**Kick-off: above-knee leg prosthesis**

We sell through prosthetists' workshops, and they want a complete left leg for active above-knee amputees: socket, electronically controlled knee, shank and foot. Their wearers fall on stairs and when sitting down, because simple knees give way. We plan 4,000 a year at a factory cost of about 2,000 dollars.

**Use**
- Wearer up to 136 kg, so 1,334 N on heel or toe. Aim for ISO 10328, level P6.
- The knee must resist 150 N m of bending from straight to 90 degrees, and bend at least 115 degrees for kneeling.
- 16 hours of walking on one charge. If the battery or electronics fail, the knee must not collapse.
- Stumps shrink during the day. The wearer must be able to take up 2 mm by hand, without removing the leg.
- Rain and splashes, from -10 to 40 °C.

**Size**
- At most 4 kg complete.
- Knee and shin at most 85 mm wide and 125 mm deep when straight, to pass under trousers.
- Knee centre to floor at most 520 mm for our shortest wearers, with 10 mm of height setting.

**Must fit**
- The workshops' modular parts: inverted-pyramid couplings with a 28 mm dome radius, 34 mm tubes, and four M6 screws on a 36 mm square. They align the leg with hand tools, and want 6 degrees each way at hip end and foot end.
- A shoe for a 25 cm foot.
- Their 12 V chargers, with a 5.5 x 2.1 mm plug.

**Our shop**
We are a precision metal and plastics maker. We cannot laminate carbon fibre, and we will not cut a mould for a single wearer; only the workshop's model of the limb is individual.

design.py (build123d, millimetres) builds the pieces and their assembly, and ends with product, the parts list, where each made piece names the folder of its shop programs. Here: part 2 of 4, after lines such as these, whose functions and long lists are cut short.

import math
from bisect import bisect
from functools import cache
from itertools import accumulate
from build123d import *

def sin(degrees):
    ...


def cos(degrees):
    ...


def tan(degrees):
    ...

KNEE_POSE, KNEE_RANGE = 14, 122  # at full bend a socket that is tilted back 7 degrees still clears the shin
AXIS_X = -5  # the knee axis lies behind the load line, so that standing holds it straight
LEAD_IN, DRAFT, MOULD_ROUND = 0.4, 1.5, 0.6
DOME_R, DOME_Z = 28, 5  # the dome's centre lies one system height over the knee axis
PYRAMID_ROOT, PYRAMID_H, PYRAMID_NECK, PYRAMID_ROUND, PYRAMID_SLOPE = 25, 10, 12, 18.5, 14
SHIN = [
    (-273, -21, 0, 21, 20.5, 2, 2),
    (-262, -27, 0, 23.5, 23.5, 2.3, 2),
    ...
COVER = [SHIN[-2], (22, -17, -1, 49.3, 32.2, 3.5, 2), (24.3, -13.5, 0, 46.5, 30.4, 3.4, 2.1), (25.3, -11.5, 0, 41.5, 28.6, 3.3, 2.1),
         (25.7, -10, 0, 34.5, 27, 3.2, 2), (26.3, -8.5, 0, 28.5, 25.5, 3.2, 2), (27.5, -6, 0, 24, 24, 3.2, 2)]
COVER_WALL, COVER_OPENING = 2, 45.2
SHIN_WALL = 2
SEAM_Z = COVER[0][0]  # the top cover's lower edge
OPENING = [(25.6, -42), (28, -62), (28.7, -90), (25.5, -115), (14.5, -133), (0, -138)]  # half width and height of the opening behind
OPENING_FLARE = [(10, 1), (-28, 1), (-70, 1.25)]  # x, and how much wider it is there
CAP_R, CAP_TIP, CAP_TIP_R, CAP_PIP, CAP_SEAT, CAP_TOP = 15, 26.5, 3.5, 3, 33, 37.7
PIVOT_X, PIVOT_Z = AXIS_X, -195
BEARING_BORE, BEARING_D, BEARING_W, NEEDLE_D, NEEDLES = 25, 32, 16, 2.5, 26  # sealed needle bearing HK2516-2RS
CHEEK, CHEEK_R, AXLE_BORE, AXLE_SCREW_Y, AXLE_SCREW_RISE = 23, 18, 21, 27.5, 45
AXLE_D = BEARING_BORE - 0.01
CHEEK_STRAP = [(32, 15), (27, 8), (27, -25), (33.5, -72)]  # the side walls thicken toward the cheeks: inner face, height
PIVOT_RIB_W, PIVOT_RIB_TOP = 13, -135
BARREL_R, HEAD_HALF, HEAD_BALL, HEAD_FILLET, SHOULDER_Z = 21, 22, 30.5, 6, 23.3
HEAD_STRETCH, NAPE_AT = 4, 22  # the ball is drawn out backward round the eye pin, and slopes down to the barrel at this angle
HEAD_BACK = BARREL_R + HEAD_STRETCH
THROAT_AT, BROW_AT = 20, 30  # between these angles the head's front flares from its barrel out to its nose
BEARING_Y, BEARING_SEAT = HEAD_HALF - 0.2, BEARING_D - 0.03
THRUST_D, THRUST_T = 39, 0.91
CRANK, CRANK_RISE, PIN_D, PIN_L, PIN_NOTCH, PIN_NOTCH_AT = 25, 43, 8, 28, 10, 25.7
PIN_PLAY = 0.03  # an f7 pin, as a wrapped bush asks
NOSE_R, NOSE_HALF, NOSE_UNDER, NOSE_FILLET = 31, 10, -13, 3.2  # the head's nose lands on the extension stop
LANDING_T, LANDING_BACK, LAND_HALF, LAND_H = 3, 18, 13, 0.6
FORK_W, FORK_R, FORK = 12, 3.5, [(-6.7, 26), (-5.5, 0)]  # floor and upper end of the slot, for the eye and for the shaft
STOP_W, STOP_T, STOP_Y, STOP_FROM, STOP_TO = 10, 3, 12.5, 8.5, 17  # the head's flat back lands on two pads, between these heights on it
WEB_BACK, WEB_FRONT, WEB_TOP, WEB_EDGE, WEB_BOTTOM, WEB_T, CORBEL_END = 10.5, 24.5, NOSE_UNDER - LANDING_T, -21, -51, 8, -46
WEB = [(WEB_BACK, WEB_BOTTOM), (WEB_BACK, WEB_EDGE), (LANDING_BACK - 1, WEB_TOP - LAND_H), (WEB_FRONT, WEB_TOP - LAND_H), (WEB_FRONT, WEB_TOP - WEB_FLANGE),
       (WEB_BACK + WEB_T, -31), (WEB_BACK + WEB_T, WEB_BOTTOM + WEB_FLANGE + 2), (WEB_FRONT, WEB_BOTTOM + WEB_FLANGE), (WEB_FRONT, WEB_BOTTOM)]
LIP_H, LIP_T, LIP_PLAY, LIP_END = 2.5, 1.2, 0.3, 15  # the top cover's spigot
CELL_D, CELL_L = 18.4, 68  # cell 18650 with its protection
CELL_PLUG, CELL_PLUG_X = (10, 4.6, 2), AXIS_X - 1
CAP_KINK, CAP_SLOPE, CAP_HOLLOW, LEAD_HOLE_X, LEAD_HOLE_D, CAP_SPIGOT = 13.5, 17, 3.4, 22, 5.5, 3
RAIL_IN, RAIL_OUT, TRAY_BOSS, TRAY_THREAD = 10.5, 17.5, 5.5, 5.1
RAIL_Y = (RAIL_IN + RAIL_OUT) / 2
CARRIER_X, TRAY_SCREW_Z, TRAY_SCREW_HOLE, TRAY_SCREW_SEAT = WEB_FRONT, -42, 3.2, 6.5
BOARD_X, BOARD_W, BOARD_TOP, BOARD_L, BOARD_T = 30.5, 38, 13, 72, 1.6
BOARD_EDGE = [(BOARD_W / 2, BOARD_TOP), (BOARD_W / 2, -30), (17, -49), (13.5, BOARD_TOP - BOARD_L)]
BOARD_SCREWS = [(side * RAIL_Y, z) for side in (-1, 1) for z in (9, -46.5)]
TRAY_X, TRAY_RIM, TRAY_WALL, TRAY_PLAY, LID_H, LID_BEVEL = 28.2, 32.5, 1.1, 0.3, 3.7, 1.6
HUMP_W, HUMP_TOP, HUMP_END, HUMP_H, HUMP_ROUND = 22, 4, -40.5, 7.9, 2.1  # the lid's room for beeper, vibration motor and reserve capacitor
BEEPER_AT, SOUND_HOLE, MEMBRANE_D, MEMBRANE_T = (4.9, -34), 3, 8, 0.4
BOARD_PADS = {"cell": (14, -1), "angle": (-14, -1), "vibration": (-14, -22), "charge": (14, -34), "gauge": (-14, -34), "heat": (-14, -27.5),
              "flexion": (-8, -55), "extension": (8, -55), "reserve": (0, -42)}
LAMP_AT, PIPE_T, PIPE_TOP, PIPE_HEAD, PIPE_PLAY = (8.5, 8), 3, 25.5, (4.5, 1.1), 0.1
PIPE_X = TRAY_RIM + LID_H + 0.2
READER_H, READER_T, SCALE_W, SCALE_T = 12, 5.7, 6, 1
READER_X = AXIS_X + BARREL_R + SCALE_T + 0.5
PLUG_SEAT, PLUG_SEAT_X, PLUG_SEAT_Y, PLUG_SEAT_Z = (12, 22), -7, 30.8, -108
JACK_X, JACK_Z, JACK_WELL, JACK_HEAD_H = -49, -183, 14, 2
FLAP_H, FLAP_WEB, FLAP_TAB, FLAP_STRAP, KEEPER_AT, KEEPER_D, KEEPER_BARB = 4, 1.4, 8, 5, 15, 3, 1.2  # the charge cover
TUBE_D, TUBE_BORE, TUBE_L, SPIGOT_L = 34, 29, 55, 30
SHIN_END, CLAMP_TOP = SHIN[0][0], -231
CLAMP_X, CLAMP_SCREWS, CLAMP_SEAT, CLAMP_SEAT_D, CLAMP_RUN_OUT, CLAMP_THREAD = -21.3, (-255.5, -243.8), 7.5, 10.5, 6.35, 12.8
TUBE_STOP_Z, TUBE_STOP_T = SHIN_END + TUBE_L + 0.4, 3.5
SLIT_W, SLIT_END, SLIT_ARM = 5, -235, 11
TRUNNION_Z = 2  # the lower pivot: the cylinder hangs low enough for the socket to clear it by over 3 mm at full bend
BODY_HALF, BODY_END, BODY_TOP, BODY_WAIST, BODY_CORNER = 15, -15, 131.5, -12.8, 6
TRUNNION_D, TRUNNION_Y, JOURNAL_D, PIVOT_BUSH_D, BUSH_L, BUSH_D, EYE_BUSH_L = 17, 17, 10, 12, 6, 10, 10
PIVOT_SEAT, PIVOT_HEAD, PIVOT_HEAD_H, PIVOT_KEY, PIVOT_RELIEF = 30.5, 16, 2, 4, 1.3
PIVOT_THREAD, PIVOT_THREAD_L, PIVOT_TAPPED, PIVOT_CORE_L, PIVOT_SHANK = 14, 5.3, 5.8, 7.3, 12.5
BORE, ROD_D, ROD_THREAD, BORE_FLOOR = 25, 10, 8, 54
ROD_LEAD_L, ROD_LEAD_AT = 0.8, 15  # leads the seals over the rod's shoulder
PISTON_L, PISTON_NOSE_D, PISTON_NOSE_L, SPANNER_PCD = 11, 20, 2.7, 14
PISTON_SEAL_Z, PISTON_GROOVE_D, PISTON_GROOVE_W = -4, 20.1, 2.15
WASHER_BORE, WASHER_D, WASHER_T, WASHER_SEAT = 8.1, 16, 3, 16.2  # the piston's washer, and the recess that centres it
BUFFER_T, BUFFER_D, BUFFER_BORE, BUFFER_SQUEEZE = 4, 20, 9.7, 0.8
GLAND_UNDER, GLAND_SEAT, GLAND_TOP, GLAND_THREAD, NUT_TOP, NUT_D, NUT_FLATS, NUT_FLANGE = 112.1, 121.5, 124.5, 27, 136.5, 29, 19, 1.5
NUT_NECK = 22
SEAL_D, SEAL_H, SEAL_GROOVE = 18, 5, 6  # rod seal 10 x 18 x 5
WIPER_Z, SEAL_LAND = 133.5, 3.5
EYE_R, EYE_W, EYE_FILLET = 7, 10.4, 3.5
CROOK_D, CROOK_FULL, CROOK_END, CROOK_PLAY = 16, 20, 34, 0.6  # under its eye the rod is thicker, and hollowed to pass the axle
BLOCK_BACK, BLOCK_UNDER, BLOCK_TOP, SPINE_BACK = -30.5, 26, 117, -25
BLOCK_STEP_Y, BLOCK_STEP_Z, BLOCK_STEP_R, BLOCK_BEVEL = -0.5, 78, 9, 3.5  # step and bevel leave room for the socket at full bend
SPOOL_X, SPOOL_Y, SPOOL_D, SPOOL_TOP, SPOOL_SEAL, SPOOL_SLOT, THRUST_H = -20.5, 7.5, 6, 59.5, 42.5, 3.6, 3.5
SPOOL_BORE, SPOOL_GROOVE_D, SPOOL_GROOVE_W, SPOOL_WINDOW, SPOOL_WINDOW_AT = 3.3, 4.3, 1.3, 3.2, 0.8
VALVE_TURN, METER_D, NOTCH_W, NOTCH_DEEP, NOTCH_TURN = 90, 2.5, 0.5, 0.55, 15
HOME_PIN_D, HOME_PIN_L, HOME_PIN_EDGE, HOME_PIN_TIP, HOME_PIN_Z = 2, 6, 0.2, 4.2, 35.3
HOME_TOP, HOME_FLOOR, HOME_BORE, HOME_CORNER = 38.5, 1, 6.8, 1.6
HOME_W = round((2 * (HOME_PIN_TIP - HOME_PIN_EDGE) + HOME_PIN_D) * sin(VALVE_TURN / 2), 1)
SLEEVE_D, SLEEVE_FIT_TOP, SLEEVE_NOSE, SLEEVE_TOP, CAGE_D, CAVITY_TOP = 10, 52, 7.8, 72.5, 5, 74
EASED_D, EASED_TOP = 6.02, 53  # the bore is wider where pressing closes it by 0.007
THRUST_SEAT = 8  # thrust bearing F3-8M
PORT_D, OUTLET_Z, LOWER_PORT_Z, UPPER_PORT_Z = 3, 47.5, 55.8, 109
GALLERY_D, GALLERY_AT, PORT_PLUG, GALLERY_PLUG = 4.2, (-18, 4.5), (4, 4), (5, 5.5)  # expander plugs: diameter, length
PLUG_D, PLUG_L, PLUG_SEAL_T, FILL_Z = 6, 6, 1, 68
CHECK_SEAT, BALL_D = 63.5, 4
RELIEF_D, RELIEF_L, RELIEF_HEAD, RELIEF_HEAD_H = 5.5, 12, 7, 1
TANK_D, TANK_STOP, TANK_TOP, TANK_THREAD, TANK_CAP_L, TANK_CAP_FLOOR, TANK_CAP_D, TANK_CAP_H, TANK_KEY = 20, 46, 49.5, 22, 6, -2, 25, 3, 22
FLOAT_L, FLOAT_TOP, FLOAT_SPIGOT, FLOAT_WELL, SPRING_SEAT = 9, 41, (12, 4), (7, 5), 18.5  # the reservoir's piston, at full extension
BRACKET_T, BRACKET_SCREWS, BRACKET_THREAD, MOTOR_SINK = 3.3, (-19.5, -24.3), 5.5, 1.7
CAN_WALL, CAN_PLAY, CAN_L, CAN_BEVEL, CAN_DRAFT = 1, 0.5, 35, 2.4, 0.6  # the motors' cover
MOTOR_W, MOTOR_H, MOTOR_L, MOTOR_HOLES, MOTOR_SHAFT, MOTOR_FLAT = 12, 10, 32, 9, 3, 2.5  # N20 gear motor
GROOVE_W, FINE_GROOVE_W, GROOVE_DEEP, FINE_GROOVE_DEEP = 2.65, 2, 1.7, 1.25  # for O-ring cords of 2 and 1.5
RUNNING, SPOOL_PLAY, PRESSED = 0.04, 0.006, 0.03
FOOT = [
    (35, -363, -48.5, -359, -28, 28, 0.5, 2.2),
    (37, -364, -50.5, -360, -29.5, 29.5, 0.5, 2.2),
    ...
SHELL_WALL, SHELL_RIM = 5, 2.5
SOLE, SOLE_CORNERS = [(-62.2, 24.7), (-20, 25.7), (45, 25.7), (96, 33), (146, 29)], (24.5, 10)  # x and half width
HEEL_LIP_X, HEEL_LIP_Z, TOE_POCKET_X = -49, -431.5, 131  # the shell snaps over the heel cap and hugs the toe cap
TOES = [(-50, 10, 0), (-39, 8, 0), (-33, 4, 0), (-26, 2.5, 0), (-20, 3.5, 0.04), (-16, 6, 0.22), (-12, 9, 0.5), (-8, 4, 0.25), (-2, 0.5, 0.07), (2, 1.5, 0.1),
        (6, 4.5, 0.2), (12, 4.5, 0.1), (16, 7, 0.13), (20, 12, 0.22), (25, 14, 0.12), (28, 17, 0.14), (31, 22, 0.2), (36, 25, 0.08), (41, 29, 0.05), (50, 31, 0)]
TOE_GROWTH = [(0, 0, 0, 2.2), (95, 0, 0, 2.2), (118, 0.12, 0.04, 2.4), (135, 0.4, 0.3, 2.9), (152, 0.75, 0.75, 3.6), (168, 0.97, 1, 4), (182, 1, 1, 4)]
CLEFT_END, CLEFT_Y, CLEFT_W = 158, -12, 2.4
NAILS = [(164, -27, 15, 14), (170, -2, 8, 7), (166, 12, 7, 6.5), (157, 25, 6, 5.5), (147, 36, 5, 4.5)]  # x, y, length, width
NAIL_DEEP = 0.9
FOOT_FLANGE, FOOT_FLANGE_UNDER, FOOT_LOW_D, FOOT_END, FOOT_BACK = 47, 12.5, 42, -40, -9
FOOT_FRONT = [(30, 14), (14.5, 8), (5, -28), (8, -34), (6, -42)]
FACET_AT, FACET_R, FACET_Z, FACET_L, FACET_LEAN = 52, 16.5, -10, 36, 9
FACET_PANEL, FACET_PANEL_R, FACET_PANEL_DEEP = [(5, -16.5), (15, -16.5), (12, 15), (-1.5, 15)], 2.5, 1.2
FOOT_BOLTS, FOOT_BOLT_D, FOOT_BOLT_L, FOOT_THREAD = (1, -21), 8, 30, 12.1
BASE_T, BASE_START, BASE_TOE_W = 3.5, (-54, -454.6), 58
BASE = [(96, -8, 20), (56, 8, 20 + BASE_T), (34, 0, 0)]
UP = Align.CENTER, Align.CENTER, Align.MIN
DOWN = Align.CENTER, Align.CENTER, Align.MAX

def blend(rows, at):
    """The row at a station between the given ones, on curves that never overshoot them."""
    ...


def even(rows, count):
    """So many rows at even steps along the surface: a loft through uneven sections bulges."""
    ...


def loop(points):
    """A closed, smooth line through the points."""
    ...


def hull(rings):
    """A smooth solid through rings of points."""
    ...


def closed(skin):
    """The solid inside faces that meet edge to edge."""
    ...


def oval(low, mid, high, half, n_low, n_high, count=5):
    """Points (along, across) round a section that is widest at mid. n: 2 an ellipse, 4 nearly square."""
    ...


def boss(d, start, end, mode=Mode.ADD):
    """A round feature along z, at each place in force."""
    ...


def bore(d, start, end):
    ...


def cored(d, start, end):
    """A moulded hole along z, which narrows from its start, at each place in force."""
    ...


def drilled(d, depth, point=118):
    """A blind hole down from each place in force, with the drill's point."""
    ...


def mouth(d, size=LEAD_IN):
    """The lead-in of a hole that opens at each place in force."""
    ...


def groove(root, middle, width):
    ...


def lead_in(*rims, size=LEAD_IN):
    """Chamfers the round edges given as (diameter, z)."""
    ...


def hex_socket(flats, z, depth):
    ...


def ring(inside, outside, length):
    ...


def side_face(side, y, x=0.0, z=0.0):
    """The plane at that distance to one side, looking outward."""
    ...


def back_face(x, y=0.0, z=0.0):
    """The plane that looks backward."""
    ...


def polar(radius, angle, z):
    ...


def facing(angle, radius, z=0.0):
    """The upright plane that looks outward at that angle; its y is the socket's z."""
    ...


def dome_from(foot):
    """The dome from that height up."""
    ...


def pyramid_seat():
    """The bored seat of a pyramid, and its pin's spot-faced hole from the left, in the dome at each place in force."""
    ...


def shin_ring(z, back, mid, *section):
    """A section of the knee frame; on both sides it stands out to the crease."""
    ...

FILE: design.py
@cache
def shin(wall=0.0):
    """The knee frame's outer body, or the room inside a wall."""
    rows = SHIN
    if wall > 0:
        rows = [(CLAMP_TOP, *blend(SHIN, CLAMP_TOP)), *(row for row in SHIN if row[0] > CLAMP_TOP + 5)]
        slopes = [(b[1] - a[1]) / (b[0] - a[0]) for a, b in zip(rows[:1] + rows, rows[1:] + rows[-1:])]
        rows = [(z, back + wall * min(math.hypot(1, s), 1.3), mid, front - wall, half - wall, *n) for (z, back, mid, front, half, *n), s in zip(rows, slopes)]
    return hull([shin_ring(*row) for row in even(rows, 56)])


def rear_opening():
    """The room for knee head and socket between the cheeks."""
    with BuildPart(mode=Mode.PRIVATE) as opening:
        for x, flare in OPENING_FLARE:
            with BuildSketch(Plane.YZ.offset(x)):
                with BuildLine():
                    side = [(flare * y, z) for y, z in OPENING]
                    sill = Spline(*side, *[(-y, z) for y, z in side[-2::-1]], tangents=[(0, -1), (0, 1)])
                    Polyline(sill @ 0, (side[0][0], 40), (-side[0][0], 40), sill @ 1)
                make_face()
        loft(ruled=True)
    return opening.part


def cap_outline(grow=0.0):
    with BuildSketch(mode=Mode.PRIVATE) as outline:
        lean = math.degrees(math.asin((CAP_R - CAP_TIP_R) / CAP_TIP))
        heel, tip = ((x + (r + grow) * sin(lean), (r + grow) * cos(lean)) for x, r in ((0, CAP_R), (CAP_TIP, CAP_TIP_R)))
        with BuildLine():
            ThreePointArc(heel, (-CAP_R - grow, 0), (heel[0], -heel[1]))
            Line((heel[0], -heel[1]), (tip[0], -tip[1]))
            ThreePointArc((tip[0], -tip[1]), (CAP_TIP + CAP_TIP_R + grow, 0), tip)
            Line(tip, heel)
        make_face()
    return outline.sketch


def cap_blank(low, high, grow=0.0):
    """The cap's outline between two heights over its seat; forward of the kink both fall with the frame."""
    drop = 30 * tan(CAP_SLOPE)
    with BuildPart() as blank:
        with BuildSketch(Plane.XZ):
            Polygon((-30, low), (CAP_KINK, low), (CAP_KINK + 30, low - drop), (CAP_KINK + 30, high - drop), (CAP_KINK, high), (-30, high), align=None)
        extrude(amount=30, both=True)
        extrude(cap_outline(grow), 30, both=True, mode=Mode.INTERSECT)
    return blank.part


SIDES = 1, -1
SEAM = Plane.XY.offset(SEAM_Z)
AXLE = Pos(AXIS_X, 0, 0)
AXLE_SCREWS = [AXLE * Rot(0, AXLE_SCREW_RISE, 0) * back_face(-AXLE_D / 2, side * AXLE_SCREW_Y).location for side in SIDES]  # at their tips
STOP_SEAT = AXLE * Rot(0, -KNEE_RANGE, 0) * Plane.YZ.offset(-HEAD_BACK - STOP_T).location  # its y runs up the head's back at full bend


def corbel_outline():
    """From the side, what carries a flexion stop on the web."""
    root, tip = ((STOP_SEAT * Pos(0, height)).position for height in (STOP_FROM / 2, STOP_TO))
    return [(WEB_BACK + 1, root.Z), (root.X, root.Z), (tip.X, tip.Z), (tip.X, tip.Z - 2), (WEB_BACK + 1, CORBEL_END)]


@cache
def frame_room(stock=0.0):
    """The frame's inside, round its cheeks, ribbed pivot bosses and cross web."""
    with BuildPart() as room:
        add(shin(SHIN_WALL))
        add(rear_opening())
        for side in SIDES:
            with Locations(side_face(side, CHEEK, AXIS_X)):
                bore(2 * CHEEK_R, -stock, 15)
            with Locations(side_face(side, CAP_SEAT, AXIS_X)):
                add(cap_blank(-2.2, 5, 0.8), mode=Mode.SUBTRACT)
            with Locations(side_face(side, TRUNNION_Y + 0.5, PIVOT_X, PIVOT_Z)):
                Cone(10, 12.5, 13, align=UP, mode=Mode.SUBTRACT)
            with Locations(side_face(side, TUBE_BORE / 2 - 0.5, PIVOT_X, TUBE_STOP_Z + TUBE_STOP_T / 2)):  # the tube's depth stop
                Box(PIVOT_RIB_W, TUBE_STOP_T, 6, align=UP, mode=Mode.SUBTRACT)
            with Locations(side_face(side, PLUG_SEAT_Y, PLUG_SEAT_X, PLUG_SEAT_Z)):
                Box(*PLUG_SEAT, 6, align=UP, mode=Mode.SUBTRACT)
            rib = [(TRUNNION_Y + 0.5, CLAMP_TOP - 1), (TRUNNION_Y + 0.5, PIVOT_Z + 10), (CAP_SEAT, PIVOT_RIB_TOP)]
            for face, front, wide in ((CHEEK_STRAP, WEB_FRONT, 70), (rib, PIVOT_X + PIVOT_RIB_W / 2, PIVOT_RIB_W)):
                with BuildSketch(Plane.YZ.offset(front)):
                    Polygon(*[(side * y, z) for y, z in (*face, (45, face[-1][1]), (45, face[0][1]))], align=None)
                extrude(amount=wide, dir=(-1, 0, 0), mode=Mode.SUBTRACT)
            with BuildSketch(Plane.XZ.offset(-side * (STOP_Y - STOP_W / 2))):
                Polygon(*corbel_outline(), align=None)
            extrude(amount=30, dir=(0, side, 0), mode=Mode.SUBTRACT)
            with Locations(back_face(WEB_FRONT, side * RAIL_Y, TRAY_SCREW_Z)):
                bore(RAIL_OUT - RAIL_IN, 0, WEB_FRONT - WEB_BACK)
        with BuildSketch(Plane.XZ):
            Polygon(*WEB, align=None)
        extrude(amount=40, both=True, mode=Mode.SUBTRACT)
        with Locations((WEB_FRONT, 0, WEB_TOP - LAND_H)):  # the extension stop's land
            Box(WEB_FRONT - LANDING_BACK + 1, 2 * LAND_HALF, LAND_H + stock, align=(Align.MAX, Align.CENTER, Align.MIN), mode=Mode.SUBTRACT)
        with Locations(back_face(JACK_X, 0, JACK_Z)):
            bore(JACK_WELL + 4, -7, 8)
    return room.part


@cache
def frame_outside(stock=0.0):
    with BuildPart() as outside:
        add(shin())
        split(bisect_by=SEAM, keep=Keep.BOTTOM)
        with Locations(back_face(JACK_X, 0, JACK_Z)):
            boss(JACK_WELL + 1, -6, 0)
        with Locations(*(side_face(side, PIVOT_SEAT, PIVOT_X, PIVOT_Z) for side in SIDES)):
            boss(PIVOT_HEAD + 0.5, -4, stock)
        with Locations(*(side_face(side, CAP_SEAT, AXIS_X) for side in SIDES)):
            add(cap_blank(0, 8, 0.25), mode=Mode.SUBTRACT)
    return outside.part


def clamp_slit():
    """The T-shaped slit behind the tube, in y and z."""
    with BuildSketch(mode=Mode.PRIVATE) as slit:
        with Locations((0, SLIT_END)):
            SlotCenterToCenter(2 * SLIT_ARM, SLIT_W)
            Rectangle(SLIT_W, SLIT_END - SHIN_END + 6, align=(Align.CENTER, Align.MAX))
    return slit.sketch

def make_knee_frame():
    with BuildPart() as frame:
        add(frame_outside())
        add(frame_room(), mode=Mode.SUBTRACT)
        with Locations(*(side_face(side, CAP_SEAT, AXIS_X) for side in SIDES)):
            bore(BEARING_BORE, -12, 0)
            mouth(BEARING_BORE)
        with Locations(side_face(1, CAP_SEAT, AXIS_X + LEAD_HOLE_X)):  # the cell's plug passes here
            bore(LEAD_HOLE_D, -14, 0)
        with Locations(*(side_face(side, PIVOT_SEAT, PIVOT_X, PIVOT_Z) for side in SIDES)):
            bore(PIVOT_SHANK, TRUNNION_Y - PIVOT_SEAT, 0)
            bore(PIVOT_THREAD - 1, -PIVOT_CORE_L, 0)
            bore(PIVOT_THREAD, -PIVOT_TAPPED, 0)
        with Locations(*AXLE_SCREWS):
            bore(4, -2, 14)
        with Locations(*(back_face(WEB_BACK, side * RAIL_Y, TRAY_SCREW_Z) for side in SIDES)):
            bore(TRAY_SCREW_HOLE, WEB_BACK - WEB_FRONT, 0)
            bore(TRAY_SCREW_SEAT, 0, WEB_BACK)
        with Locations(back_face(JACK_X, 0, JACK_Z)):
            bore(8, -8, 0)
            bore(JACK_WELL + 2, 0, 6)
        with Locations(back_face(JACK_X, 0, JACK_Z + KEEPER_AT)):
            bore(KEEPER_D, -4, 6)
        with Locations(Plane((0, 0, SHIN_END), z_dir=(0, 0, -1))):
            bore(TUBE_D, SHIN_END - CLAMP_TOP - 1, 0)
            mouth(TUBE_D)
        with BuildSketch(Plane.YZ):
            add(clamp_slit())
        extrude(amount=-40, mode=Mode.SUBTRACT)
        with Locations(*(side_face(1, 0, CLAMP_X, z) for z in CLAMP_SCREWS)):
            bore(CLAMP_SEAT_D, CLAMP_SEAT, 30)
            with Locations((0, 0, CLAMP_SEAT)):  # takes away the feather edge where the counterbore runs out
                Box(CLAMP_SEAT_D, CLAMP_RUN_OUT, 20, align=(Align.MAX, Align.CENTER, Align.MIN), mode=Mode.SUBTRACT)
            bore(5.5, 0, CLAMP_SEAT)
            bore(5, -CLAMP_THREAD, 0)
            drilled(4.2, CLAMP_THREAD + 1.3, 140)
    return frame.part


def board_outline(grow=0.0):
    with BuildSketch(mode=Mode.PRIVATE) as outline:
        Polygon(*[(-x, y) for x, y in BOARD_EDGE], *reversed(BOARD_EDGE), align=None)
        if grow:
            offset(amount=grow, kind=Kind.INTERSECTION)
    return outline.sketch


def cover_ring(row, inset=0.0, drop=0.0):
    z, back, mid, front, half, *fullness = row
    return [(x, y, z - drop) for x, y in oval(back + inset, mid, front - inset, half - inset, *fullness)]


def cover_form():
    return hull([cover_ring(row) for row in even(COVER, 24)])


def cover_room():
    """The hollow under the top cover."""
    rim = SHIN_WALL + LIP_PLAY + LIP_T
    return hull([cover_ring(row, rim * (1 - k / 24), COVER_WALL * (1 - math.exp(-k / 2.5))) for k, row in enumerate(even(COVER, 24))])


def head_way():
    """The top cover's opening round the knee head; behind, it is open for the knee to bend."""
    with BuildPart() as opening:
        with BuildSketch(Plane.XY.offset(COVER[-1][0])):
            SlotCenterPoint((-COVER_OPENING / 2, 0), (0, 0), COVER_OPENING)
        extrude(amount=SEAM_Z - COVER[-1][0], taper=-DRAFT)
    return opening.part


def pipe_hole():
    """The light pipe's stepped hole."""
    with BuildPart() as hole:
        with Locations((PIPE_X + PIPE_T + PIPE_PLAY, LAMP_AT[0], PIPE_TOP + 1)):
            for long, deep in (PIPE_HEAD, (PIPE_T, 2 * COVER_WALL)):
                Box(long + 2 * PIPE_PLAY, PIPE_T + 2 * PIPE_PLAY, deep + 1, align=(Align.MAX, Align.CENTER, Align.MAX))
    return hole.part


def cover_lip():
    """The spigot inside the frame's rim; a knock on the kneecap goes through it into the frame."""
    outer, inner = (loop(cover_ring(COVER[0], SHIN_WALL + LIP_PLAY + wall, LIP_H)) for wall in (0, LIP_T - 0.1))
    with BuildPart() as lip:
        extrude(Face(outer, [inner]), LIP_H, (0, 0, 1))
        split(bisect_by=Plane.YZ.offset(LIP_END))
    return lip.part


def make_top_cover():
    with BuildPart() as cover:
        add(cover_form())
        add(cover_room(), mode=Mode.SUBTRACT)
        add([head_way(), pipe_hole()], mode=Mode.SUBTRACT)
        add(cover_lip())
    return cover.part


def make_light_pipe():
    # Its mitred foot stands before the lamp and turns the light up to its head, flush in the top cover
    top, back = PIPE_TOP - LAMP_AT[1], PIPE_T - PIPE_HEAD[0]
    with BuildPart() as pipe:
        with BuildSketch():
            Polygon((0, -PIPE_T / 2), (PIPE_T, PIPE_T / 2), (PIPE_T, top), (back, top), (back, top - PIPE_HEAD[1]), (0, top - PIPE_HEAD[1]), align=None)
        extrude(amount=PIPE_T)
    return pipe.part


def make_board_tray():
    # Drawn with the board's underside at z = 0. Two screws draw its bosses and ribs against the frame's web
    rim, back, feet = TRAY_RIM - BOARD_X, TRAY_X - BOARD_X, CARRIER_X - BOARD_X
    fixings = [(side * RAIL_Y, TRAY_SCREW_Z) for side in SIDES]
    with BuildPart() as tray:
        extrude(Plane.XY.offset(rim) * board_outline(TRAY_PLAY + TRAY_WALL), back - rim, taper=DRAFT)
        fillet(edges().group_by(Axis.Z)[0], TRAY_WALL)
        extrude(Plane.XY.offset(rim) * board_outline(TRAY_PLAY), back + TRAY_WALL - rim, taper=DRAFT, mode=Mode.SUBTRACT)
        fillet(edges(Select.LAST).group_by(Axis.Z)[0], MOULD_ROUND)
        with Locations(*BOARD_SCREWS, *fixings):
            boss(TRAY_BOSS, back, 0)
            with Locations((0, 0, back)):
                Cone(TRAY_BOSS / 2 - 0.1, TRAY_BOSS / 2, back - feet, align=DOWN)
        with BuildSketch(Plane.XY.offset(back)):
            with Locations(*((x, y + TRAY_BOSS / 3) for x, y in fixings)):
                Rectangle(TRAY_WALL, -READER_H - TRAY_SCREW_Z, align=(Align.CENTER, Align.MIN))
        extrude(amount=feet - back, taper=DRAFT)
        with BuildSketch(Plane.XY.offset(back)):  # the angle reader is bonded on these three ribs
            with Locations((-RAIL_Y, -1)), GridLocations(0, READER_H / 3, 1, 3):
                Rectangle(RAIL_OUT - RAIL_IN, TRAY_WALL + 0.2)
        extrude(amount=READER_X + READER_T - TRAY_X, taper=DRAFT)
        fillet([edge for root in faces().sort_by(SortBy.AREA)[-1].inner_wires() for edge in root.edges()], MOULD_ROUND)
        with Locations(*BOARD_SCREWS):
            cored(1.8, 0, -TRAY_THREAD)
        with Locations(*fixings):
            cored(2.4, feet, feet + TRAY_THREAD)
    return tray.part


def lid_form(inset=0.0):
    with BuildPart() as form:
        extrude(board_outline(TRAY_PLAY + TRAY_WALL - inset), LID_H - inset, taper=DRAFT)
        chamfer(faces().sort_by(Axis.Z)[-1].edges(), LID_BEVEL - inset / 2)
        with BuildSketch():
            with Locations((0, (HUMP_TOP + HUMP_END) / 2)):
                RectangleRounded(HUMP_W - 2 * inset, HUMP_TOP - HUMP_END - 2 * inset, HUMP_ROUND - inset)
        extrude(amount=HUMP_H - inset, taper=DRAFT)
        fillet(edges(Select.NEW), MOULD_ROUND + inset / 2)
        fillet(faces().sort_by(Axis.Z)[-1].edges(), MOULD_ROUND + TRAY_WALL - inset)
    return form.part


def make_board_lid():
    # Bonded to the tray; each lead is potted in its hole
    with BuildPart() as lid:
        add(lid_form())
        add(lid_form(TRAY_WALL), mode=Mode.SUBTRACT)
        with Locations(BOARD_PADS["cell"], BOARD_PADS["angle"]):
            bore(2.4, 0, LID_H)
        with Locations(BEEPER_AT):
            bore(SOUND_HOLE, 0, HUMP_H)
        with Locations(*((x, BOARD_TOP - BOARD_L) for x in (BOARD_PADS["flexion"][0], 0, BOARD_PADS["extension"][0]))):
            Box(5.5, 4, 1.6, align=UP, mode=Mode.SUBTRACT)
    return lid.part


def cap_form():
    """The axis cap's outside, carried on below its seat."""
    high = CAP_TOP - CAP_SEAT
    with BuildPart() as cap:
        extrude(Plane.XY.offset(-high - 1) * cap_outline(), 3 * high, taper=DRAFT / 2)
        add(cap_blank(-high - 1, high, 1), mode=Mode.INTERSECT)
        crown = faces().filter_by(lambda f: f.normal_at().Z > 0.9)
        fillet([e for e in crown.edges() if abs(e.center().X - CAP_KINK) > 0.01], 1.5)
        with Locations((3 - CAP_R, 0)):  # the lug by which it is prised off
            Cone(5, 4.9, high - 2, align=UP)
        with Locations((CAP_TIP, 0, high - (CAP_TIP - CAP_KINK) * tan(CAP_SLOPE) - 0.8)):  # the pip at its tip
            Sphere(CAP_PIP / 2)
    return cap.part


def make_axis_cap():
    with BuildPart() as cap:
        add(cap_form())
        add(cap_blank(-10, 0, 1), mode=Mode.SUBTRACT)
        Cone(AXLE_BORE / 2 - 0.1, AXLE_BORE / 2 - 0.05, CAP_SPIGOT, align=DOWN)
        cored(CELL_D + 0.4, -CAP_SPIGOT, CELL_L / 2 - CAP_SEAT)
        bore(CELL_D - 4, 0, CAP_HOLLOW)
        with BuildPart(mode=Mode.SUBTRACT):  # channel for the cell's plug and lead
            with BuildSketch(Plane.XY.offset(-CAP_HOLLOW - 1)):
                Rectangle(LEAD_HOLE_X + LEAD_HOLE_D / 2, CELL_PLUG[1] + 0.9, align=(Align.MIN, Align.CENTER))
            extrude(amount=10, taper=DRAFT)
            add(cap_blank(-10, CAP_HOLLOW), mode=Mode.INTERSECT)
    return cap.part


CRANK_AT = Vector(-CRANK * cos(CRANK_RISE), CRANK * sin(CRANK_RISE))
BROW = NOSE_R * cos(BROW_AT), NOSE_R * sin(BROW_AT)


def head_outline():
    """The knee head from the side: barrel, flaring front, and the flat back that lands on the stops."""
    top, throat = DOME_Z + PYRAMID_ROOT + 1, (BARREL_R * cos(THROAT_AT), BARREL_R * sin(THROAT_AT))
    nape = -BARREL_R * cos(NAPE_AT), -BARREL_R * sin(NAPE_AT)
    with BuildSketch(mode=Mode.PRIVATE) as outline:
        with BuildLine():
            Polyline(throat, BROW, (BROW[0], top), (-HEAD_BACK, top), (-HEAD_BACK, nape[1] + (HEAD_BACK + nape[0]) / tan(NAPE_AT)), nape)
            ThreePointArc(nape, (0, -BARREL_R), throat)
        make_face()
        fillet(vertices().sort_by_distance(throat)[0], HEAD_FILLET)
    return outline.sketch


def nose_outline():
    """The barrel from the side, with the nose that ends the knee's extension."""
    tip = math.sqrt(NOSE_R ** 2 - NOSE_UNDER ** 2), NOSE_UNDER
    with BuildSketch(mode=Mode.PRIVATE) as outline:
        with BuildLine():
            RadiusArc(BROW, tip, NOSE_R)
            Polyline(tip, (0, NOSE_UNDER), (0, BROW[1]), BROW)
        make_face()
        Circle(BARREL_R)
        fillet(vertices().sort_by_distance((LANDING_BACK, NOSE_UNDER))[0], NOSE_FILLET)
    return outline.sketch


def pin_notch():
    """The flat on which the eye pin's hole starts, from the side."""
    with BuildSketch(mode=Mode.PRIVATE) as notch:
        SlotCenterPoint(CRANK_AT * HEAD_BALL / CRANK, CRANK_AT * PIN_NOTCH_AT / CRANK, PIN_NOTCH)
    return notch.sketch


def make_knee_head():
    with BuildPart() as head:
        extrude(Plane.XZ * head_outline(), HEAD_HALF, both=True)
        with BuildPart(mode=Mode.INTERSECT):  # a ball round the axis, out of which the pyramid's dome rises
            with BuildSketch():
                SlotCenterPoint((-HEAD_STRETCH / 2, 0), (0, 0), 2 * HEAD_BALL)
                split(bisect_by=Plane.XZ)
            revolve(axis=Axis.X)
            split(bisect_by=Plane.XY.offset(SHOULDER_Z), keep=Keep.BOTTOM)
            add(Pos(-AXIS_X, 0, DOME_Z) * dome_from(-DOME_Z))
        extrude(Plane.XZ * nose_outline(), NOSE_HALF, both=True)
        with Locations(*(side_face(side, HEAD_HALF) for side in SIDES)):
            bore(BEARING_SEAT, BEARING_Y - BEARING_W - HEAD_HALF, 0)
            bore(BEARING_BORE + 2, -HEAD_HALF, 0)
            mouth(BEARING_SEAT)
        with Locations((-AXIS_X, 0, DOME_Z)):
            pyramid_seat()
        for side in SIDES:
            extrude(Plane.XZ.offset(side * PIN_L / 2) * pin_notch(), side * HEAD_HALF, mode=Mode.SUBTRACT)
        with Locations(side_face(1, 0, CRANK_AT.X, CRANK_AT.Y)):
            bore(PIN_D - PIN_PLAY - PRESSED, -HEAD_HALF, HEAD_HALF)
        for floor, end in FORK:
            with BuildSketch(Plane.YZ.offset(floor)):
                with Locations((0, end)):
                    RectangleRounded(FORK_W, 60, FORK_R, align=(Align.CENTER, Align.MAX))
            extrude(amount=-30, mode=Mode.SUBTRACT)
    return head.part


def make_eye_pin():
    return make_disc(PIN_D - PIN_PLAY, PIN_L, 0.5)


def make_extension_stop():
    # Milled to thickness, on a land that is milled from the axle's bore. It takes what the buffer leaves of the straightening moment
    with BuildPart() as stop:
        Box(WEB_FRONT - 0.3 - LANDING_BACK, 2 * NOSE_HALF + 2, LANDING_T, align=(Align.MIN, Align.CENTER, Align.MIN))
    return stop.part


def make_axle():
    with BuildPart() as axle:
        boss(AXLE_D, -CAP_SEAT, CAP_SEAT)
        bore(AXLE_BORE, -CAP_SEAT, CAP_SEAT)
        lead_in(*[(d, side * CAP_SEAT) for d in (AXLE_D, AXLE_BORE) for side in SIDES])
    return axle.part


def make_thrust_washer():
    return ring(BEARING_BORE + 0.4, THRUST_D, THRUST_T)


def make_flexion_stop():
    # Kneeling with 150 N m presses the two with 80 MPa, a third of what the laminate bears
    with BuildPart() as stop:
        Box(STOP_W, STOP_TO - STOP_FROM, STOP_T, align=(Align.CENTER, Align.MIN, Align.MIN))
    return stop.part


def make_pivot_screw():
    # The ground shank bears in the frame's reamed bore; the thread only keeps it there
    shoulder, tip = TRUNNION_Y + 0.1 - PIVOT_SEAT, TRUNNION_Y - BUSH_L - PIVOT_SEAT
    with BuildPart() as screw:
        boss(PIVOT_HEAD, 0, PIVOT_HEAD_H)
        fillet(edges().sort_by(Axis.Z)[-1], 1.5)
        boss(PIVOT_THREAD, -PIVOT_THREAD_L, -PIVOT_RELIEF)
        boss(PIVOT_SHANK - 0.02, shoulder, 0)
        boss(JOURNAL_D - PIN_PLAY, tip, 0)
        fillet(edges().filter_by(GeomType.CIRCLE).filter_by_position(Axis.Z, shoulder - 0.01, shoulder + 0.01).sort_by(SortBy.RADIUS)[0], 0.5)
        lead_in((JOURNAL_D - PIN_PLAY, tip), (PIVOT_SHANK - 0.02, shoulder), (PIVOT_THREAD, -PIVOT_THREAD_L), size=0.3)
        with Locations((0, 0, PIVOT_HEAD_H)):
            drilled(PIVOT_KEY, 4.5)
        hex_socket(PIVOT_KEY, PIVOT_HEAD_H, 3)
    return screw.part


def make_charge_cover():
    # A cap with a pull tab below it, on a strap whose barbed peg stays in the frame
    with BuildPart() as cover:
        boss(JACK_WELL, -FLAP_H, 0)
        with BuildSketch(Plane.XY.offset(-FLAP_H)):
            SlotCenterPoint((JACK_WELL / 2, 0), (JACK_WELL / 2 + FLAP_TAB / 2, 0), FLAP_TAB)
            SlotCenterPoint((-KEEPER_AT / 2, 0), (0, 0), FLAP_STRAP)
        extrude(amount=FLAP_WEB)
        with Locations((-KEEPER_AT, 0)):
            boss(KEEPER_D, -FLAP_H, KEEPER_BARB)
        with Locations((-KEEPER_AT, 0, KEEPER_BARB)):
            Cone(KEEPER_D / 2 + 0.5, KEEPER_D / 2 - 0.5, 2, align=UP)
        bore(9.6, -JACK_HEAD_H - 0.1, 0)
        lead_in((9.6, 0), size=0.3)
    return cover.part


def make_control_board():
    with BuildPart() as board:
        with BuildSketch():
            add(board_outline())
            with Locations(*BOARD_SCREWS):
                Circle(1.35, mode=Mode.SUBTRACT)
        extrude(amount=BOARD_T)
    return board.part


# ---------------------------------------------------------------- damper
# Bending: under the piston > round the right sleeve > flexion spool > reservoir; the left check valve refills the top.
# Straightening: over the piston > gallery > round the left sleeve > extension spool > reservoir; the right check valve refills the bottom.
# It brakes the rated moment within its rated pressure from straight to 90 degrees of bend.
# The crank's dead centre lies past the flexion stops, and a relief valve under the piston opens at 200 bar.
# It is filled with oil ISO VG 15 under vacuum through the screw plug, with both valves open and the reservoir's piston held at its depth by a gauge;
# spring and cap follow. At full extension 1.6 mL is in reserve, of which cooling to -10 C takes half.

def damper_line(bend):
    """Length between the pivots, and lean (backward is negative), with the knee bent so far."""
    x, z = AXIS_X - CRANK * cos(CRANK_RISE - bend) - PIVOT_X, CRANK * sin(CRANK_RISE - bend) - PIVOT_Z
    return math.hypot(x, z), math.degrees(math.atan2(x, z))


ROD_L = round(TRUNNION_Z + damper_line(0)[0] - GLAND_UNDER + BUFFER_T - BUFFER_SQUEEZE, 1)  # from the piston to the eye's middle
CROSS_DRILLINGS = [*((BLOCK_BACK, side * SPOOL_Y, OUTLET_Z) for side in SIDES), (BLOCK_BACK, -SPOOL_Y, LOWER_PORT_Z),
                   (SPINE_BACK, GALLERY_AT[1], UPPER_PORT_Z)]
FILL_PORT = back_face(BLOCK_BACK, -SPOOL_Y, FILL_Z)


def make_hydraulic_body():
    with BuildPart() as body:
        with BuildSketch(Plane.XZ):
            Polygon((BODY_HALF, BODY_END), (BODY_HALF, BODY_TOP), (-BODY_HALF, BODY_TOP), (-BODY_HALF, BLOCK_TOP), (SPINE_BACK + BLOCK_BEVEL, BLOCK_TOP),
                    (SPINE_BACK, BLOCK_TOP - BLOCK_BEVEL), (SPINE_BACK, BLOCK_STEP_Z), (BLOCK_BACK, BLOCK_STEP_Z), (BLOCK_BACK, BLOCK_UNDER),
                    (BODY_WAIST, BLOCK_UNDER), (BODY_WAIST, BODY_END), align=None)
        extrude(amount=BODY_HALF, both=True)
        fillet(edges().filter_by(Axis.Z).group_by(Axis.X)[-1], BODY_CORNER)
        with Locations((-BODY_HALF, BLOCK_STEP_Y, BLOCK_STEP_Z)):
            Box(30, 30, 70, align=(Align.MAX, Align.MAX, Align.MIN), mode=Mode.SUBTRACT)
        fillet(edges().filter_by(Axis.X).sort_by_distance((SPOOL_X, BLOCK_STEP_Y, BLOCK_STEP_Z))[0], BLOCK_STEP_R)
        with Locations(*(side_face(side, TRUNNION_Y, 0, TRUNNION_Z) for side in SIDES)):
            boss(TRUNNION_D, BODY_HALF - TRUNNION_Y, 0)
            bore(PIVOT_BUSH_D, -BUSH_L - 0.2, 0)
            mouth(PIVOT_BUSH_D)
        bore(BORE, BORE_FLOOR, GLAND_SEAT)
        bore(GLAND_THREAD - 1, GLAND_SEAT, BODY_TOP)
        bore(GLAND_THREAD, GLAND_TOP - 1, BODY_TOP)
        with Locations(Plane.XY.offset(GLAND_SEAT)):
            mouth(BORE)
        bore(RELIEF_D - PRESSED, TANK_TOP, BORE_FLOOR)
        bore(RELIEF_HEAD + 0.2, BORE_FLOOR - RELIEF_HEAD_H, BORE_FLOOR)
        bore(TANK_D - 1, TANK_STOP, TANK_TOP)
        bore(TANK_D, BODY_END, TANK_STOP)
        bore(TANK_THREAD - 1, BODY_END, BODY_END + TANK_CAP_L + 2)
        bore(TANK_THREAD, BODY_END, BODY_END + TANK_CAP_L + 0.3)
        with Locations(Plane((0, 0, BODY_END + TANK_CAP_L + 2), z_dir=(0, 0, -1))):
            mouth(TANK_D)
        with Locations(*(Plane((SPOOL_X, side * SPOOL_Y, BLOCK_UNDER), z_dir=(0, 0, -1)) for side in SIDES)):
            bore(SLEEVE_D, BLOCK_UNDER - SLEEVE_FIT_TOP - 0.3, 0)
            bore(SLEEVE_D - 0.2, BLOCK_UNDER - CAVITY_TOP, 0)
        with Locations((*GALLERY_AT, BLOCK_TOP)):
            drilled(GALLERY_D, BLOCK_TOP - CAVITY_TOP)
            bore(GALLERY_PLUG[0], -GALLERY_PLUG[1], 0)
        for x, y, z in CROSS_DRILLINGS:
            with Locations(back_face(x, y, z)):
                drilled(PORT_D, -3 - x)
                bore(PORT_PLUG[0], -PORT_PLUG[1], 0)
        with Locations(FILL_PORT):
            bore(PLUG_D, BLOCK_BACK - SPOOL_X, 0)
        with Locations(*(Plane((x, 0, BLOCK_UNDER), z_dir=(0, 0, -1)) for x in BRACKET_SCREWS)):
            bore(2.5, -BRACKET_THREAD, 0)
            drilled(2.05, BRACKET_THREAD + 1.5)
    return body.part


def make_piston():
    # Anaerobic sealant locks the rod's thread and shuts the way along it
    with BuildPart() as piston:
        boss(BORE - RUNNING, PISTON_NOSE_L - PISTON_L, 0)
        boss(PISTON_NOSE_D, -PISTON_L, 0)  # leaves the lower port open to the end of the stroke
        lead_in((BORE - RUNNING, PISTON_NOSE_L - PISTON_L))
        groove(PISTON_GROOVE_D, PISTON_SEAL_Z, PISTON_GROOVE_W)
        bore(ROD_THREAD, -PISTON_L, 0)
        bore(WASHER_SEAT, -WASHER_T, 0)
        mouth(WASHER_SEAT)
        with Locations(*(Plane((0, side * SPANNER_PCD / 2, -PISTON_L), z_dir=(0, 0, -1)) for side in SIDES)):  # for a pin spanner
            drilled(3, 2.5)
    return piston.part


def make_piston_washer():
    # Hardened, and thick enough not to dish: it spreads the thrust of the rod's narrow shoulder over the bronze, and lies flush under the buffer
    with BuildPart() as washer:
        boss(WASHER_D, -WASHER_T, 0)
        bore(WASHER_BORE, -WASHER_T, 0)
        lead_in((WASHER_D, 0), (WASHER_D, -WASHER_T))
    return washer.part


def rod_blank():
    """The rod as turned, with a thick end for crook and eye."""
    with BuildPart() as blank:
        boss(ROD_D - RUNNING, ROD_LEAD_L, ROD_L)
        Cone((ROD_D - RUNNING) / 2 - ROD_LEAD_L * tan(ROD_LEAD_AT), (ROD_D - RUNNING) / 2, ROD_LEAD_L, align=UP)
        with Locations((0, 0, ROD_L - CROOK_END)):
            Cone((ROD_D - RUNNING) / 2, CROOK_D / 2, CROOK_END - CROOK_FULL, align=UP)
        boss(CROOK_D, ROD_L - CROOK_FULL, ROD_L + EYE_R + 0.5)
        boss(ROD_THREAD, -PISTON_L, 0)
        groove(ROD_THREAD - 1.7, -1, 2)
        lead_in((ROD_THREAD, -PISTON_L), size=0.8)
    return blank.part


def rod_outline():
    """The rod from the side, round its eye: hollow in front for the axle, and waisted behind for the socket adapter at full bend."""
    lean, wide = damper_line(0)[1], CROOK_D / 2 + 1
    with BuildSketch(mode=Mode.PRIVATE) as outline:
        Polygon((-wide, -2 * ROD_L), (wide, -2 * ROD_L), (wide, -CROOK_FULL), (ROD_D / 2 - 0.5, -CROOK_FULL), (ROD_D / 2 - 0.5, 0), (-EYE_R / 2, 0),
                (-wide, 2 - CROOK_FULL), align=None)
        Circle(EYE_R)
        fillet([v for v in vertices() if -EYE_R < v.Y < -1], EYE_FILLET)
        with Locations((CRANK * cos(CRANK_RISE - lean), -CRANK * sin(CRANK_RISE - lean))):
            Circle(BEARING_BORE / 2 + CROOK_PLAY, mode=Mode.SUBTRACT)
    return outline.sketch


def make_piston_rod():
    # Rod and eye are one piece. Gland and seals go on from the piston's end, over a fitting sleeve and with the lip trailing;
    # a bar through the eye holds the rod while the piston is tightened to 10 N m
    with BuildPart() as rod:
        add(rod_blank())
        extrude(Pos(0, 0, ROD_L) * (Plane.XZ * rod_outline()), EYE_W / 2, both=True, mode=Mode.INTERSECT)
        with Locations(*(side_face(side, EYE_W / 2, 0, ROD_L) for side in SIDES)):
            bore(BUSH_D, -EYE_W, 0)
            mouth(BUSH_D)
    return rod.part


def make_extension_buffer():
    # Squeezed over the last degrees of straightening, it pulls the rod: the gauge always sees a moment before the nose lands
    return ring(BUFFER_BORE, BUFFER_D, BUFFER_T)


def make_gland():
    with BuildPart() as gland:
        boss(BORE - RUNNING, GLAND_UNDER, GLAND_SEAT)
        boss(BORE + 2 * LEAD_IN, GLAND_SEAT, GLAND_TOP)
        with Locations((0, 0, GLAND_SEAT)):  # lies in the bore's lead-in; the oil presses the gland up against its nut
            Cone((BORE - RUNNING) / 2, BORE / 2 + LEAD_IN, LEAD_IN + RUNNING / 2, align=DOWN)
        groove(BORE - 2 * GROOVE_DEEP, GLAND_UNDER + SEAL_LAND, GROOVE_W)
        bore(ROD_D, GLAND_UNDER, GLAND_TOP)
        bore(SEAL_D, GLAND_TOP - SEAL_GROOVE, GLAND_TOP)
        lead_in((BORE - RUNNING, GLAND_UNDER), (ROD_D, GLAND_UNDER), (SEAL_D, GLAND_TOP))
    return gland.part


def make_gland_nut():
    with BuildPart() as nut:
        boss(NUT_NECK, BODY_TOP, NUT_TOP)
        Box(NUT_FLATS, 40, 2 * NUT_TOP, mode=Mode.INTERSECT)
        boss(NUT_D, BODY_TOP, BODY_TOP + NUT_FLANGE)  # tightens on the body's end, not on the gland
        boss(GLAND_THREAD, GLAND_TOP + RUNNING, BODY_TOP)
        groove(GLAND_THREAD - 1.5, BODY_TOP - 0.8, 1.6)
        bore(ROD_D + 0.3, GLAND_TOP, NUT_TOP)
        bore(ROD_D + 2 * FINE_GROOVE_DEEP, WIPER_Z - FINE_GROOVE_W / 2, WIPER_Z + FINE_GROOVE_W / 2)
        lead_in((GLAND_THREAD, GLAND_TOP + RUNNING), (NUT_D, BODY_TOP + NUT_FLANGE), size=0.7)  # the socket passes the flange at full bend
    return nut.part


def make_reservoir_piston():
    # Hard-anodised, in the body's own alloy: its play is the same at any temperature
    with BuildPart() as piston:
        boss(TANK_D - 2 * RUNNING, -FLOAT_L, 0)
        groove(TANK_D - 2 * GROOVE_DEEP, -SEAL_LAND, GROOVE_W)
        boss(FLOAT_SPIGOT[0], -FLOAT_L - FLOAT_SPIGOT[1], 0)
        bore(FLOAT_WELL[0], -FLOAT_WELL[1], 0)  # room for the relief valve
        lead_in((FLOAT_SPIGOT[0], -FLOAT_L - FLOAT_SPIGOT[1]))
    return piston.part

def make_reservoir_cap():
    with BuildPart() as cap:
        boss(TANK_CAP_D, -TANK_CAP_H, 0)
        Box(TANK_KEY, 40, 40, mode=Mode.INTERSECT)
        boss(TANK_THREAD, 0, TANK_CAP_L)
        groove(TANK_THREAD - 1.5, 1, 2)
        bore(SPRING_SEAT, TANK_CAP_FLOOR, TANK_CAP_L)
        lead_in((TANK_THREAD, TANK_CAP_L), size=0.7)
    return cap.part


def make_valve_sleeve():
    # Working pressure stands round its nose and enters by two opposite ports. The nose is clear of the press fit; its bore is honed and the spool
    # is ground to match. Both are steel, so the play keeps hot and cold, and 185 bar closes it by under 0.003.
    # Shut, it lets the knee sink 0.05 degrees a second at most under 60 N m
    with BuildPart() as valve:
        boss(SLEEVE_D + PRESSED, BLOCK_UNDER, SLEEVE_FIT_TOP)
        boss(SLEEVE_NOSE, BLOCK_UNDER, SLEEVE_TOP)
        lead_in((SLEEVE_D + PRESSED, SLEEVE_FIT_TOP))
        with Locations(Plane((0, 0, BLOCK_UNDER), z_dir=(0, 0, -1))):
            bore(THRUST_SEAT, -THRUST_H - 0.3, 0)
            drilled(HOME_BORE, HOME_TOP + 0.5 - BLOCK_UNDER)  # the spool's ring passes the slot untouched
            drilled(SPOOL_D - 0.1, SPOOL_TOP + 0.9 - BLOCK_UNDER, 140)
            bore(SPOOL_D, BLOCK_UNDER - SPOOL_TOP - 0.3, 0)
            bore(EASED_D, BLOCK_UNDER - EASED_TOP, 0)
        with Locations((0, 0, SLEEVE_TOP)):  # the check ball's cage and seat
            drilled(CAGE_D, SLEEVE_TOP - CHECK_SEAT)
        bore(PORT_D, SPOOL_TOP, SLEEVE_TOP)
        with Locations(facing(0, 0, LOWER_PORT_Z)):
            bore(METER_D, -SLEEVE_D, SLEEVE_D)
        with Locations(facing(0, 0, OUTLET_Z)):
            bore(PORT_D, 0, SLEEVE_D)
        with BuildSketch(facing(0, HOME_FLOOR, HOME_TOP)):  # its flanks stop the spool's pin at open and at shut
            RectangleRounded(HOME_W, 30, HOME_CORNER, align=(Align.CENTER, Align.MAX))
        extrude(amount=SLEEVE_D, mode=Mode.SUBTRACT)
    return valve.part


HOME_PIN = facing(-VALVE_TURN / 2, HOME_PIN_TIP - HOME_PIN_L, HOME_PIN_Z)
# Saw cuts across the spool: the way they face, their floor, height and width. The first is the outlet; the two notches meter stance over 25 degrees
SPOOL_CUTS = [(-VALVE_TURN / 2, SPOOL_WINDOW_AT, OUTLET_Z, SPOOL_WINDOW),
              *((turn - NOTCH_TURN, SPOOL_D / 2 - NOTCH_DEEP, LOWER_PORT_Z, NOTCH_W) for turn in (0, 180))]


def spool_blank():
    """The spool as turned."""
    with BuildPart() as blank:
        boss(SPOOL_D - SPOOL_PLAY, BLOCK_UNDER + THRUST_H, SPOOL_TOP)
        lead_in((SPOOL_D - SPOOL_PLAY, SPOOL_TOP))
        groove(SPOOL_GROOVE_D, SPOOL_SEAL, SPOOL_GROOVE_W)
        with Locations((0, 0, SPOOL_TOP)):
            drilled(SPOOL_BORE, SPOOL_TOP - OUTLET_Z + 1)
    return blank.part


def make_valve_spool():
    # Its ports balance each other, and its ends and ring see only the reservoir's 4 to 10 bar
    with BuildPart() as spool:
        add(spool_blank())
        with Locations(facing(0, 0, LOWER_PORT_Z)):
            bore(METER_D, -SPOOL_D, SPOOL_D)
        for angle, floor, z, width in SPOOL_CUTS:
            with Locations(facing(angle, floor, z)):
                Box(2 * SPOOL_D, width, SPOOL_D, align=UP, mode=Mode.SUBTRACT)
        with Locations(HOME_PIN):
            bore(HOME_PIN_D - 0.02, -SPOOL_D, SPOOL_D)
        with Locations((0, (MOTOR_FLAT - MOTOR_SHAFT) / 2, BLOCK_UNDER + THRUST_H)):  # takes the motor shaft's flat
            Box(2 * SPOOL_D, MOTOR_FLAT + RUNNING, SPOOL_SLOT, align=UP, mode=Mode.SUBTRACT)
    return spool.part


CAN_ROOM = MOTOR_W + 2 * CAN_PLAY, 2 * SPOOL_Y + MOTOR_H + 2 * CAN_PLAY


def motor_screw_places():
    return [(SPOOL_X + way * MOTOR_HOLES / 2, side * SPOOL_Y) for side in SIDES for way in SIDES]


def make_motor_bracket():
    with BuildPart() as bracket:
        with Locations((BLOCK_BACK, 0, 0)):
            Box(BODY_WAIST - 0.1 - BLOCK_BACK, CAN_ROOM[1] + 2 * CAN_WALL, BRACKET_T, align=(Align.MIN, Align.CENTER, Align.MAX))
        with Locations(*((SPOOL_X, side * SPOOL_Y) for side in SIDES)):
            bore(4.2, -BRACKET_T, 0)
        with Locations(*motor_screw_places()):
            bore(1.8, -BRACKET_T, 0)
            bore(3.2, -MOTOR_SINK, 0)
        with Locations(*((x, 0) for x in BRACKET_SCREWS)):
            bore(2.7, -BRACKET_T, 0)
    return bracket.part


def can_form(inset=0.0):
    with BuildPart() as form:
        with BuildSketch():
            Rectangle(*(size + 2 * (CAN_WALL - inset) for size in CAN_ROOM))
        extrude(amount=inset - CAN_L, taper=CAN_DRAFT)
        chamfer(faces().sort_by(Axis.Z)[0].edges(), CAN_BEVEL - 0.6 * inset)
        fillet(edges().filter_by_position(Axis.Z, -CAN_L - 1, -1), MOULD_ROUND + CAN_WALL - inset)
    return form.part


def make_motor_cover():
    # Shuts both gear motors in; it and the bracket are bedded in sealant, and the leads are potted in their holes
    with BuildPart() as cover:
        add(can_form())
        add(can_form(CAN_WALL), mode=Mode.SUBTRACT)
        with GridLocations(0, 2 * SPOOL_Y, 1, 2):
            Box(1.8, 5.5, 2 * CAN_L, mode=Mode.SUBTRACT)
    return cover.part


# ---------------------------------------------------------------- foot

def foot_ring(row, wall=0.0, quarter=5):
    top_x, top_z, sole_x, sole_z, inner, outer, widest, n = row
    sole, top = Vector(sole_x, (inner + outer) / 2, sole_z), Vector(top_x, (inner + outer) / 2, top_z)
    span = (top - sole).length
    return [sole + (top - sole) * (u / span) + Vector(0, v, 0)
            for u, v in oval(wall, widest * span, span - wall, (outer - inner) / 2 - wall, n, blend(TOE_GROWTH, top_x)[2], quarter)]


def toed_ring(row, quarter=45):
    """A section of the foot from its outer side all round; toward the toes its points fall back to their tips and sink into their furrows."""
    points, section = foot_ring(row, 0, quarter), []
    fall, sink, _ = blend(TOE_GROWTH, row[0])
    for point in points[quarter:] + points[:quarter + 1]:
        (back, furrow), high = blend(TOES, point.Y), point.Z - points[quarter].Z
        late = 6 if high < 0 else 3 - 2 * math.exp(-((point.Y - CLEFT_Y) / 12) ** 2)  # only the big toe's furrow runs up the instep
        section.append(point - Vector(back * fall, 0, high * furrow * sink ** late))
    return section


def foot_skin():
    """One skin from the rim to the toes, closed round their tips."""
    run = [0, *accumulate(math.sqrt(max(math.dist(a[:2], b[:2]), math.dist(a[2:4], b[2:4]))) for a, b in zip(FOOT, FOOT[1:]))]
    rings = [toed_ring(blend([(s, *row) for s, row in zip(run, FOOT)], run[-1] * k / 79)) for k in range(80)]
    skin = Face.make_surface_from_array_of_points(rings, 0.15, min_deg=3)
    rim, tips = (skin.edges().sort_by(lambda edge: edge.distance_to(points[len(points) // 2]))[0] for points in (rings[0], rings[-1]))
    turn = tips.param_at_point(tips.closest_points(rings[-1][len(rings[-1]) // 2])[0])
    return closed([skin, Face(Wire([rim])), Face.make_surface_from_curves(tips.trim(0, turn), tips.trim(turn, 1).reversed(reconstruct=True))])


@cache
def foot_form():
    skin = foot_skin()
    with BuildPart() as form:
        add(skin)
        with BuildSketch(Plane.XY.offset(FOOT[-1][1])):  # the cleft beside the big toe
            with Locations((CLEFT_END + 20, CLEFT_Y)):
                SlotOverall(40, CLEFT_W)
        extrude(amount=20, both=True, mode=Mode.SUBTRACT)
        for x, y, long, wide in NAILS:
            point, normal = max(skin.find_intersection_points(Axis((x, y, 0), (0, 0, -1))), key=lambda hit: hit[0].Z)
            with BuildSketch(Plane(point, Vector(0, 1, 0).cross(normal), normal).offset(-NAIL_DEEP)):
                RectangleRounded(long, wide, 0.35 * wide)
            extrude(amount=3, mode=Mode.SUBTRACT)
    return form.part


def under_base(height):
    """All that lies under the base spring's lower face, and up to that height over it."""
    run = 30
    legs = [(BASE[0][0] + run, *BASE[0][1:]), BASE[1], (BASE[2][0] + run, 0, 0)]
    with BuildPart() as bed:
        for face in (height, -16):
            extrude(leaf_section(BASE_AT * Pos(-run, 0, 0), legs, [(face, face)] * len(legs)), BASE_TOE_W, both=True)
    return bed.part


def sole_prism():
    """All that stands over and under the sole."""
    with BuildPart() as prism:
        with BuildSketch(Plane.XY.offset(BASE_START[1])):
            Polygon(*[(x, -y) for x, y in SOLE], *reversed(SOLE), align=None)
            for end, radius in zip((0, -1), SOLE_CORNERS):
                fillet(vertices().group_by(Axis.X)[end], radius)
        extrude(amount=120, both=True)
    return prism.part


@cache
def foot_last():
    """The room inside the shell, whose wall thins toward the rim; the toes are solid."""
    rows = even([row for row in FOOT[2:] if row[0] < CLEFT_END], 30)
    rings = [foot_ring(row, 0, 12) for row in rows]
    room = [[p + Vector(0, 0, lift) for p in foot_ring(FOOT[0], SHELL_RIM, 12)] for lift in (4, -3)]
    for before, here, after in zip(rings, rings[1:], rings[2:]):
        normals = [(here[(k + 1) % len(here)] - here[k - 1]).cross(after[k] - before[k]).normalized() for k in range(len(here))]
        room.append([p - n * SHELL_WALL for p, n in zip(here, normals)])
    room.append(foot_ring(rows[-1], SHELL_WALL, 12))
    skin = Face.make_surface_from_array_of_points([points[24:] + points[:25] for points in room], 0.25, min_deg=3)
    with BuildPart() as last:
        add(closed([skin, *(Face(Wire([end])) for end in skin.edges() if (end @ 0 - end @ 1).length < 0.001)]))
        add(under_base(3 * BASE_T))
        split(bisect_by=Plane.YZ.offset(TOE_POCKET_X), keep=Keep.BOTTOM)
        for held in (under_base(BASE_T), toe_block(), heel_block()):
            add(held)
        add(sole_prism(), mode=Mode.INTERSECT)
        with Locations((HEEL_LIP_X, 0, HEEL_LIP_Z)):
            Box(30, 80, 100, align=(Align.MAX, Align.CENTER, Align.MIN), mode=Mode.SUBTRACT)
    return last.part


def make_foot_shell():
    with BuildPart() as shell:
        add(foot_form())
        add(foot_last(), mode=Mode.SUBTRACT)
    return shell.part


def make_foot_sole():
    # It beds the base spring. The shell's core is drawn out below, and this is bonded in its place
    with BuildPart() as sole:
        add(sole_prism())
        add(under_base(BASE_T), mode=Mode.INTERSECT)
        add(foot_form(), mode=Mode.INTERSECT)
        add(base_plate(slit=False), mode=Mode.SUBTRACT)
    return sole.part


def facet(side):
    """The plane of one of the adapter's two slanting flats."""
    return Plane(polar(FACET_R, side * FACET_AT, FACET_Z), x_dir=polar(1, side * FACET_AT + 90, 0), z_dir=polar(1, side * FACET_AT, -tan(FACET_LEAN)))


def facet_panel(side):
    """The sunk panel in a slanting flat."""
    with BuildSketch(facet(side), mode=Mode.PRIVATE) as panel:
        Polygon(*[(side * x, y) for x, y in FACET_PANEL][::side], align=None)
        fillet(vertices(), FACET_PANEL_R)
    return panel.sketch


def adapter_waste():
    """What is cut from the adapter's front, seen from the side."""
    with BuildSketch(mode=Mode.PRIVATE) as waste:
        Polygon(*FOOT_FRONT, (FOOT_FRONT[0][0], FOOT_FRONT[-1][1]), align=None)
        fillet(vertices().sort_by(Axis.Y)[2:5], 6)
    return waste.sketch


def make_foot_adapter():
    with BuildPart() as adapter:
        add(dome_from(FOOT_FLANGE_UNDER))
        boss(FOOT_FLANGE, 0, 40, Mode.INTERSECT)
        with Locations((0, 0, FOOT_END)):
            Cone(FOOT_LOW_D / 2, FOOT_FLANGE / 2, FOOT_FLANGE_UNDER - FOOT_END, align=UP)
        fillet(edges().sort_by(Axis.Z)[0], 3)
        with Locations((FOOT_BACK, 0, FOOT_FLANGE_UNDER)):
            Box(30, 60, 60, align=(Align.MAX, Align.CENTER, Align.MAX), mode=Mode.SUBTRACT)
        with BuildSketch(Plane.XZ):
            add(adapter_waste())
        extrude(amount=30, both=True, mode=Mode.SUBTRACT)
        with Locations(*(facet(side) for side in SIDES)):
            Box(60, FACET_L, 15, align=UP, mode=Mode.SUBTRACT)
        for side in SIDES:
            extrude(facet_panel(side), -FACET_PANEL_DEEP, mode=Mode.SUBTRACT)
        with Locations(*(back_face(FOOT_BACK, 0, z) for z in FOOT_BOLTS)):
            bore(FOOT_BOLT_D, -FOOT_THREAD, 0)
            drilled(6.8, FOOT_THREAD + 1.5, 140)
        pyramid_seat()
    return adapter.part


def leaf_frames(start, legs):
    """Where each straight of a leaf begins, and where the last ends: x along the leaf, z through it."""
    frames = [start]
    for straight, turn, radius in legs:
        lift = math.copysign(radius, turn)
        frames.append(frames[-1] * Pos(straight, 0, lift) * Rot(0, -turn, 0) * Pos(0, 0, -lift))
    return frames
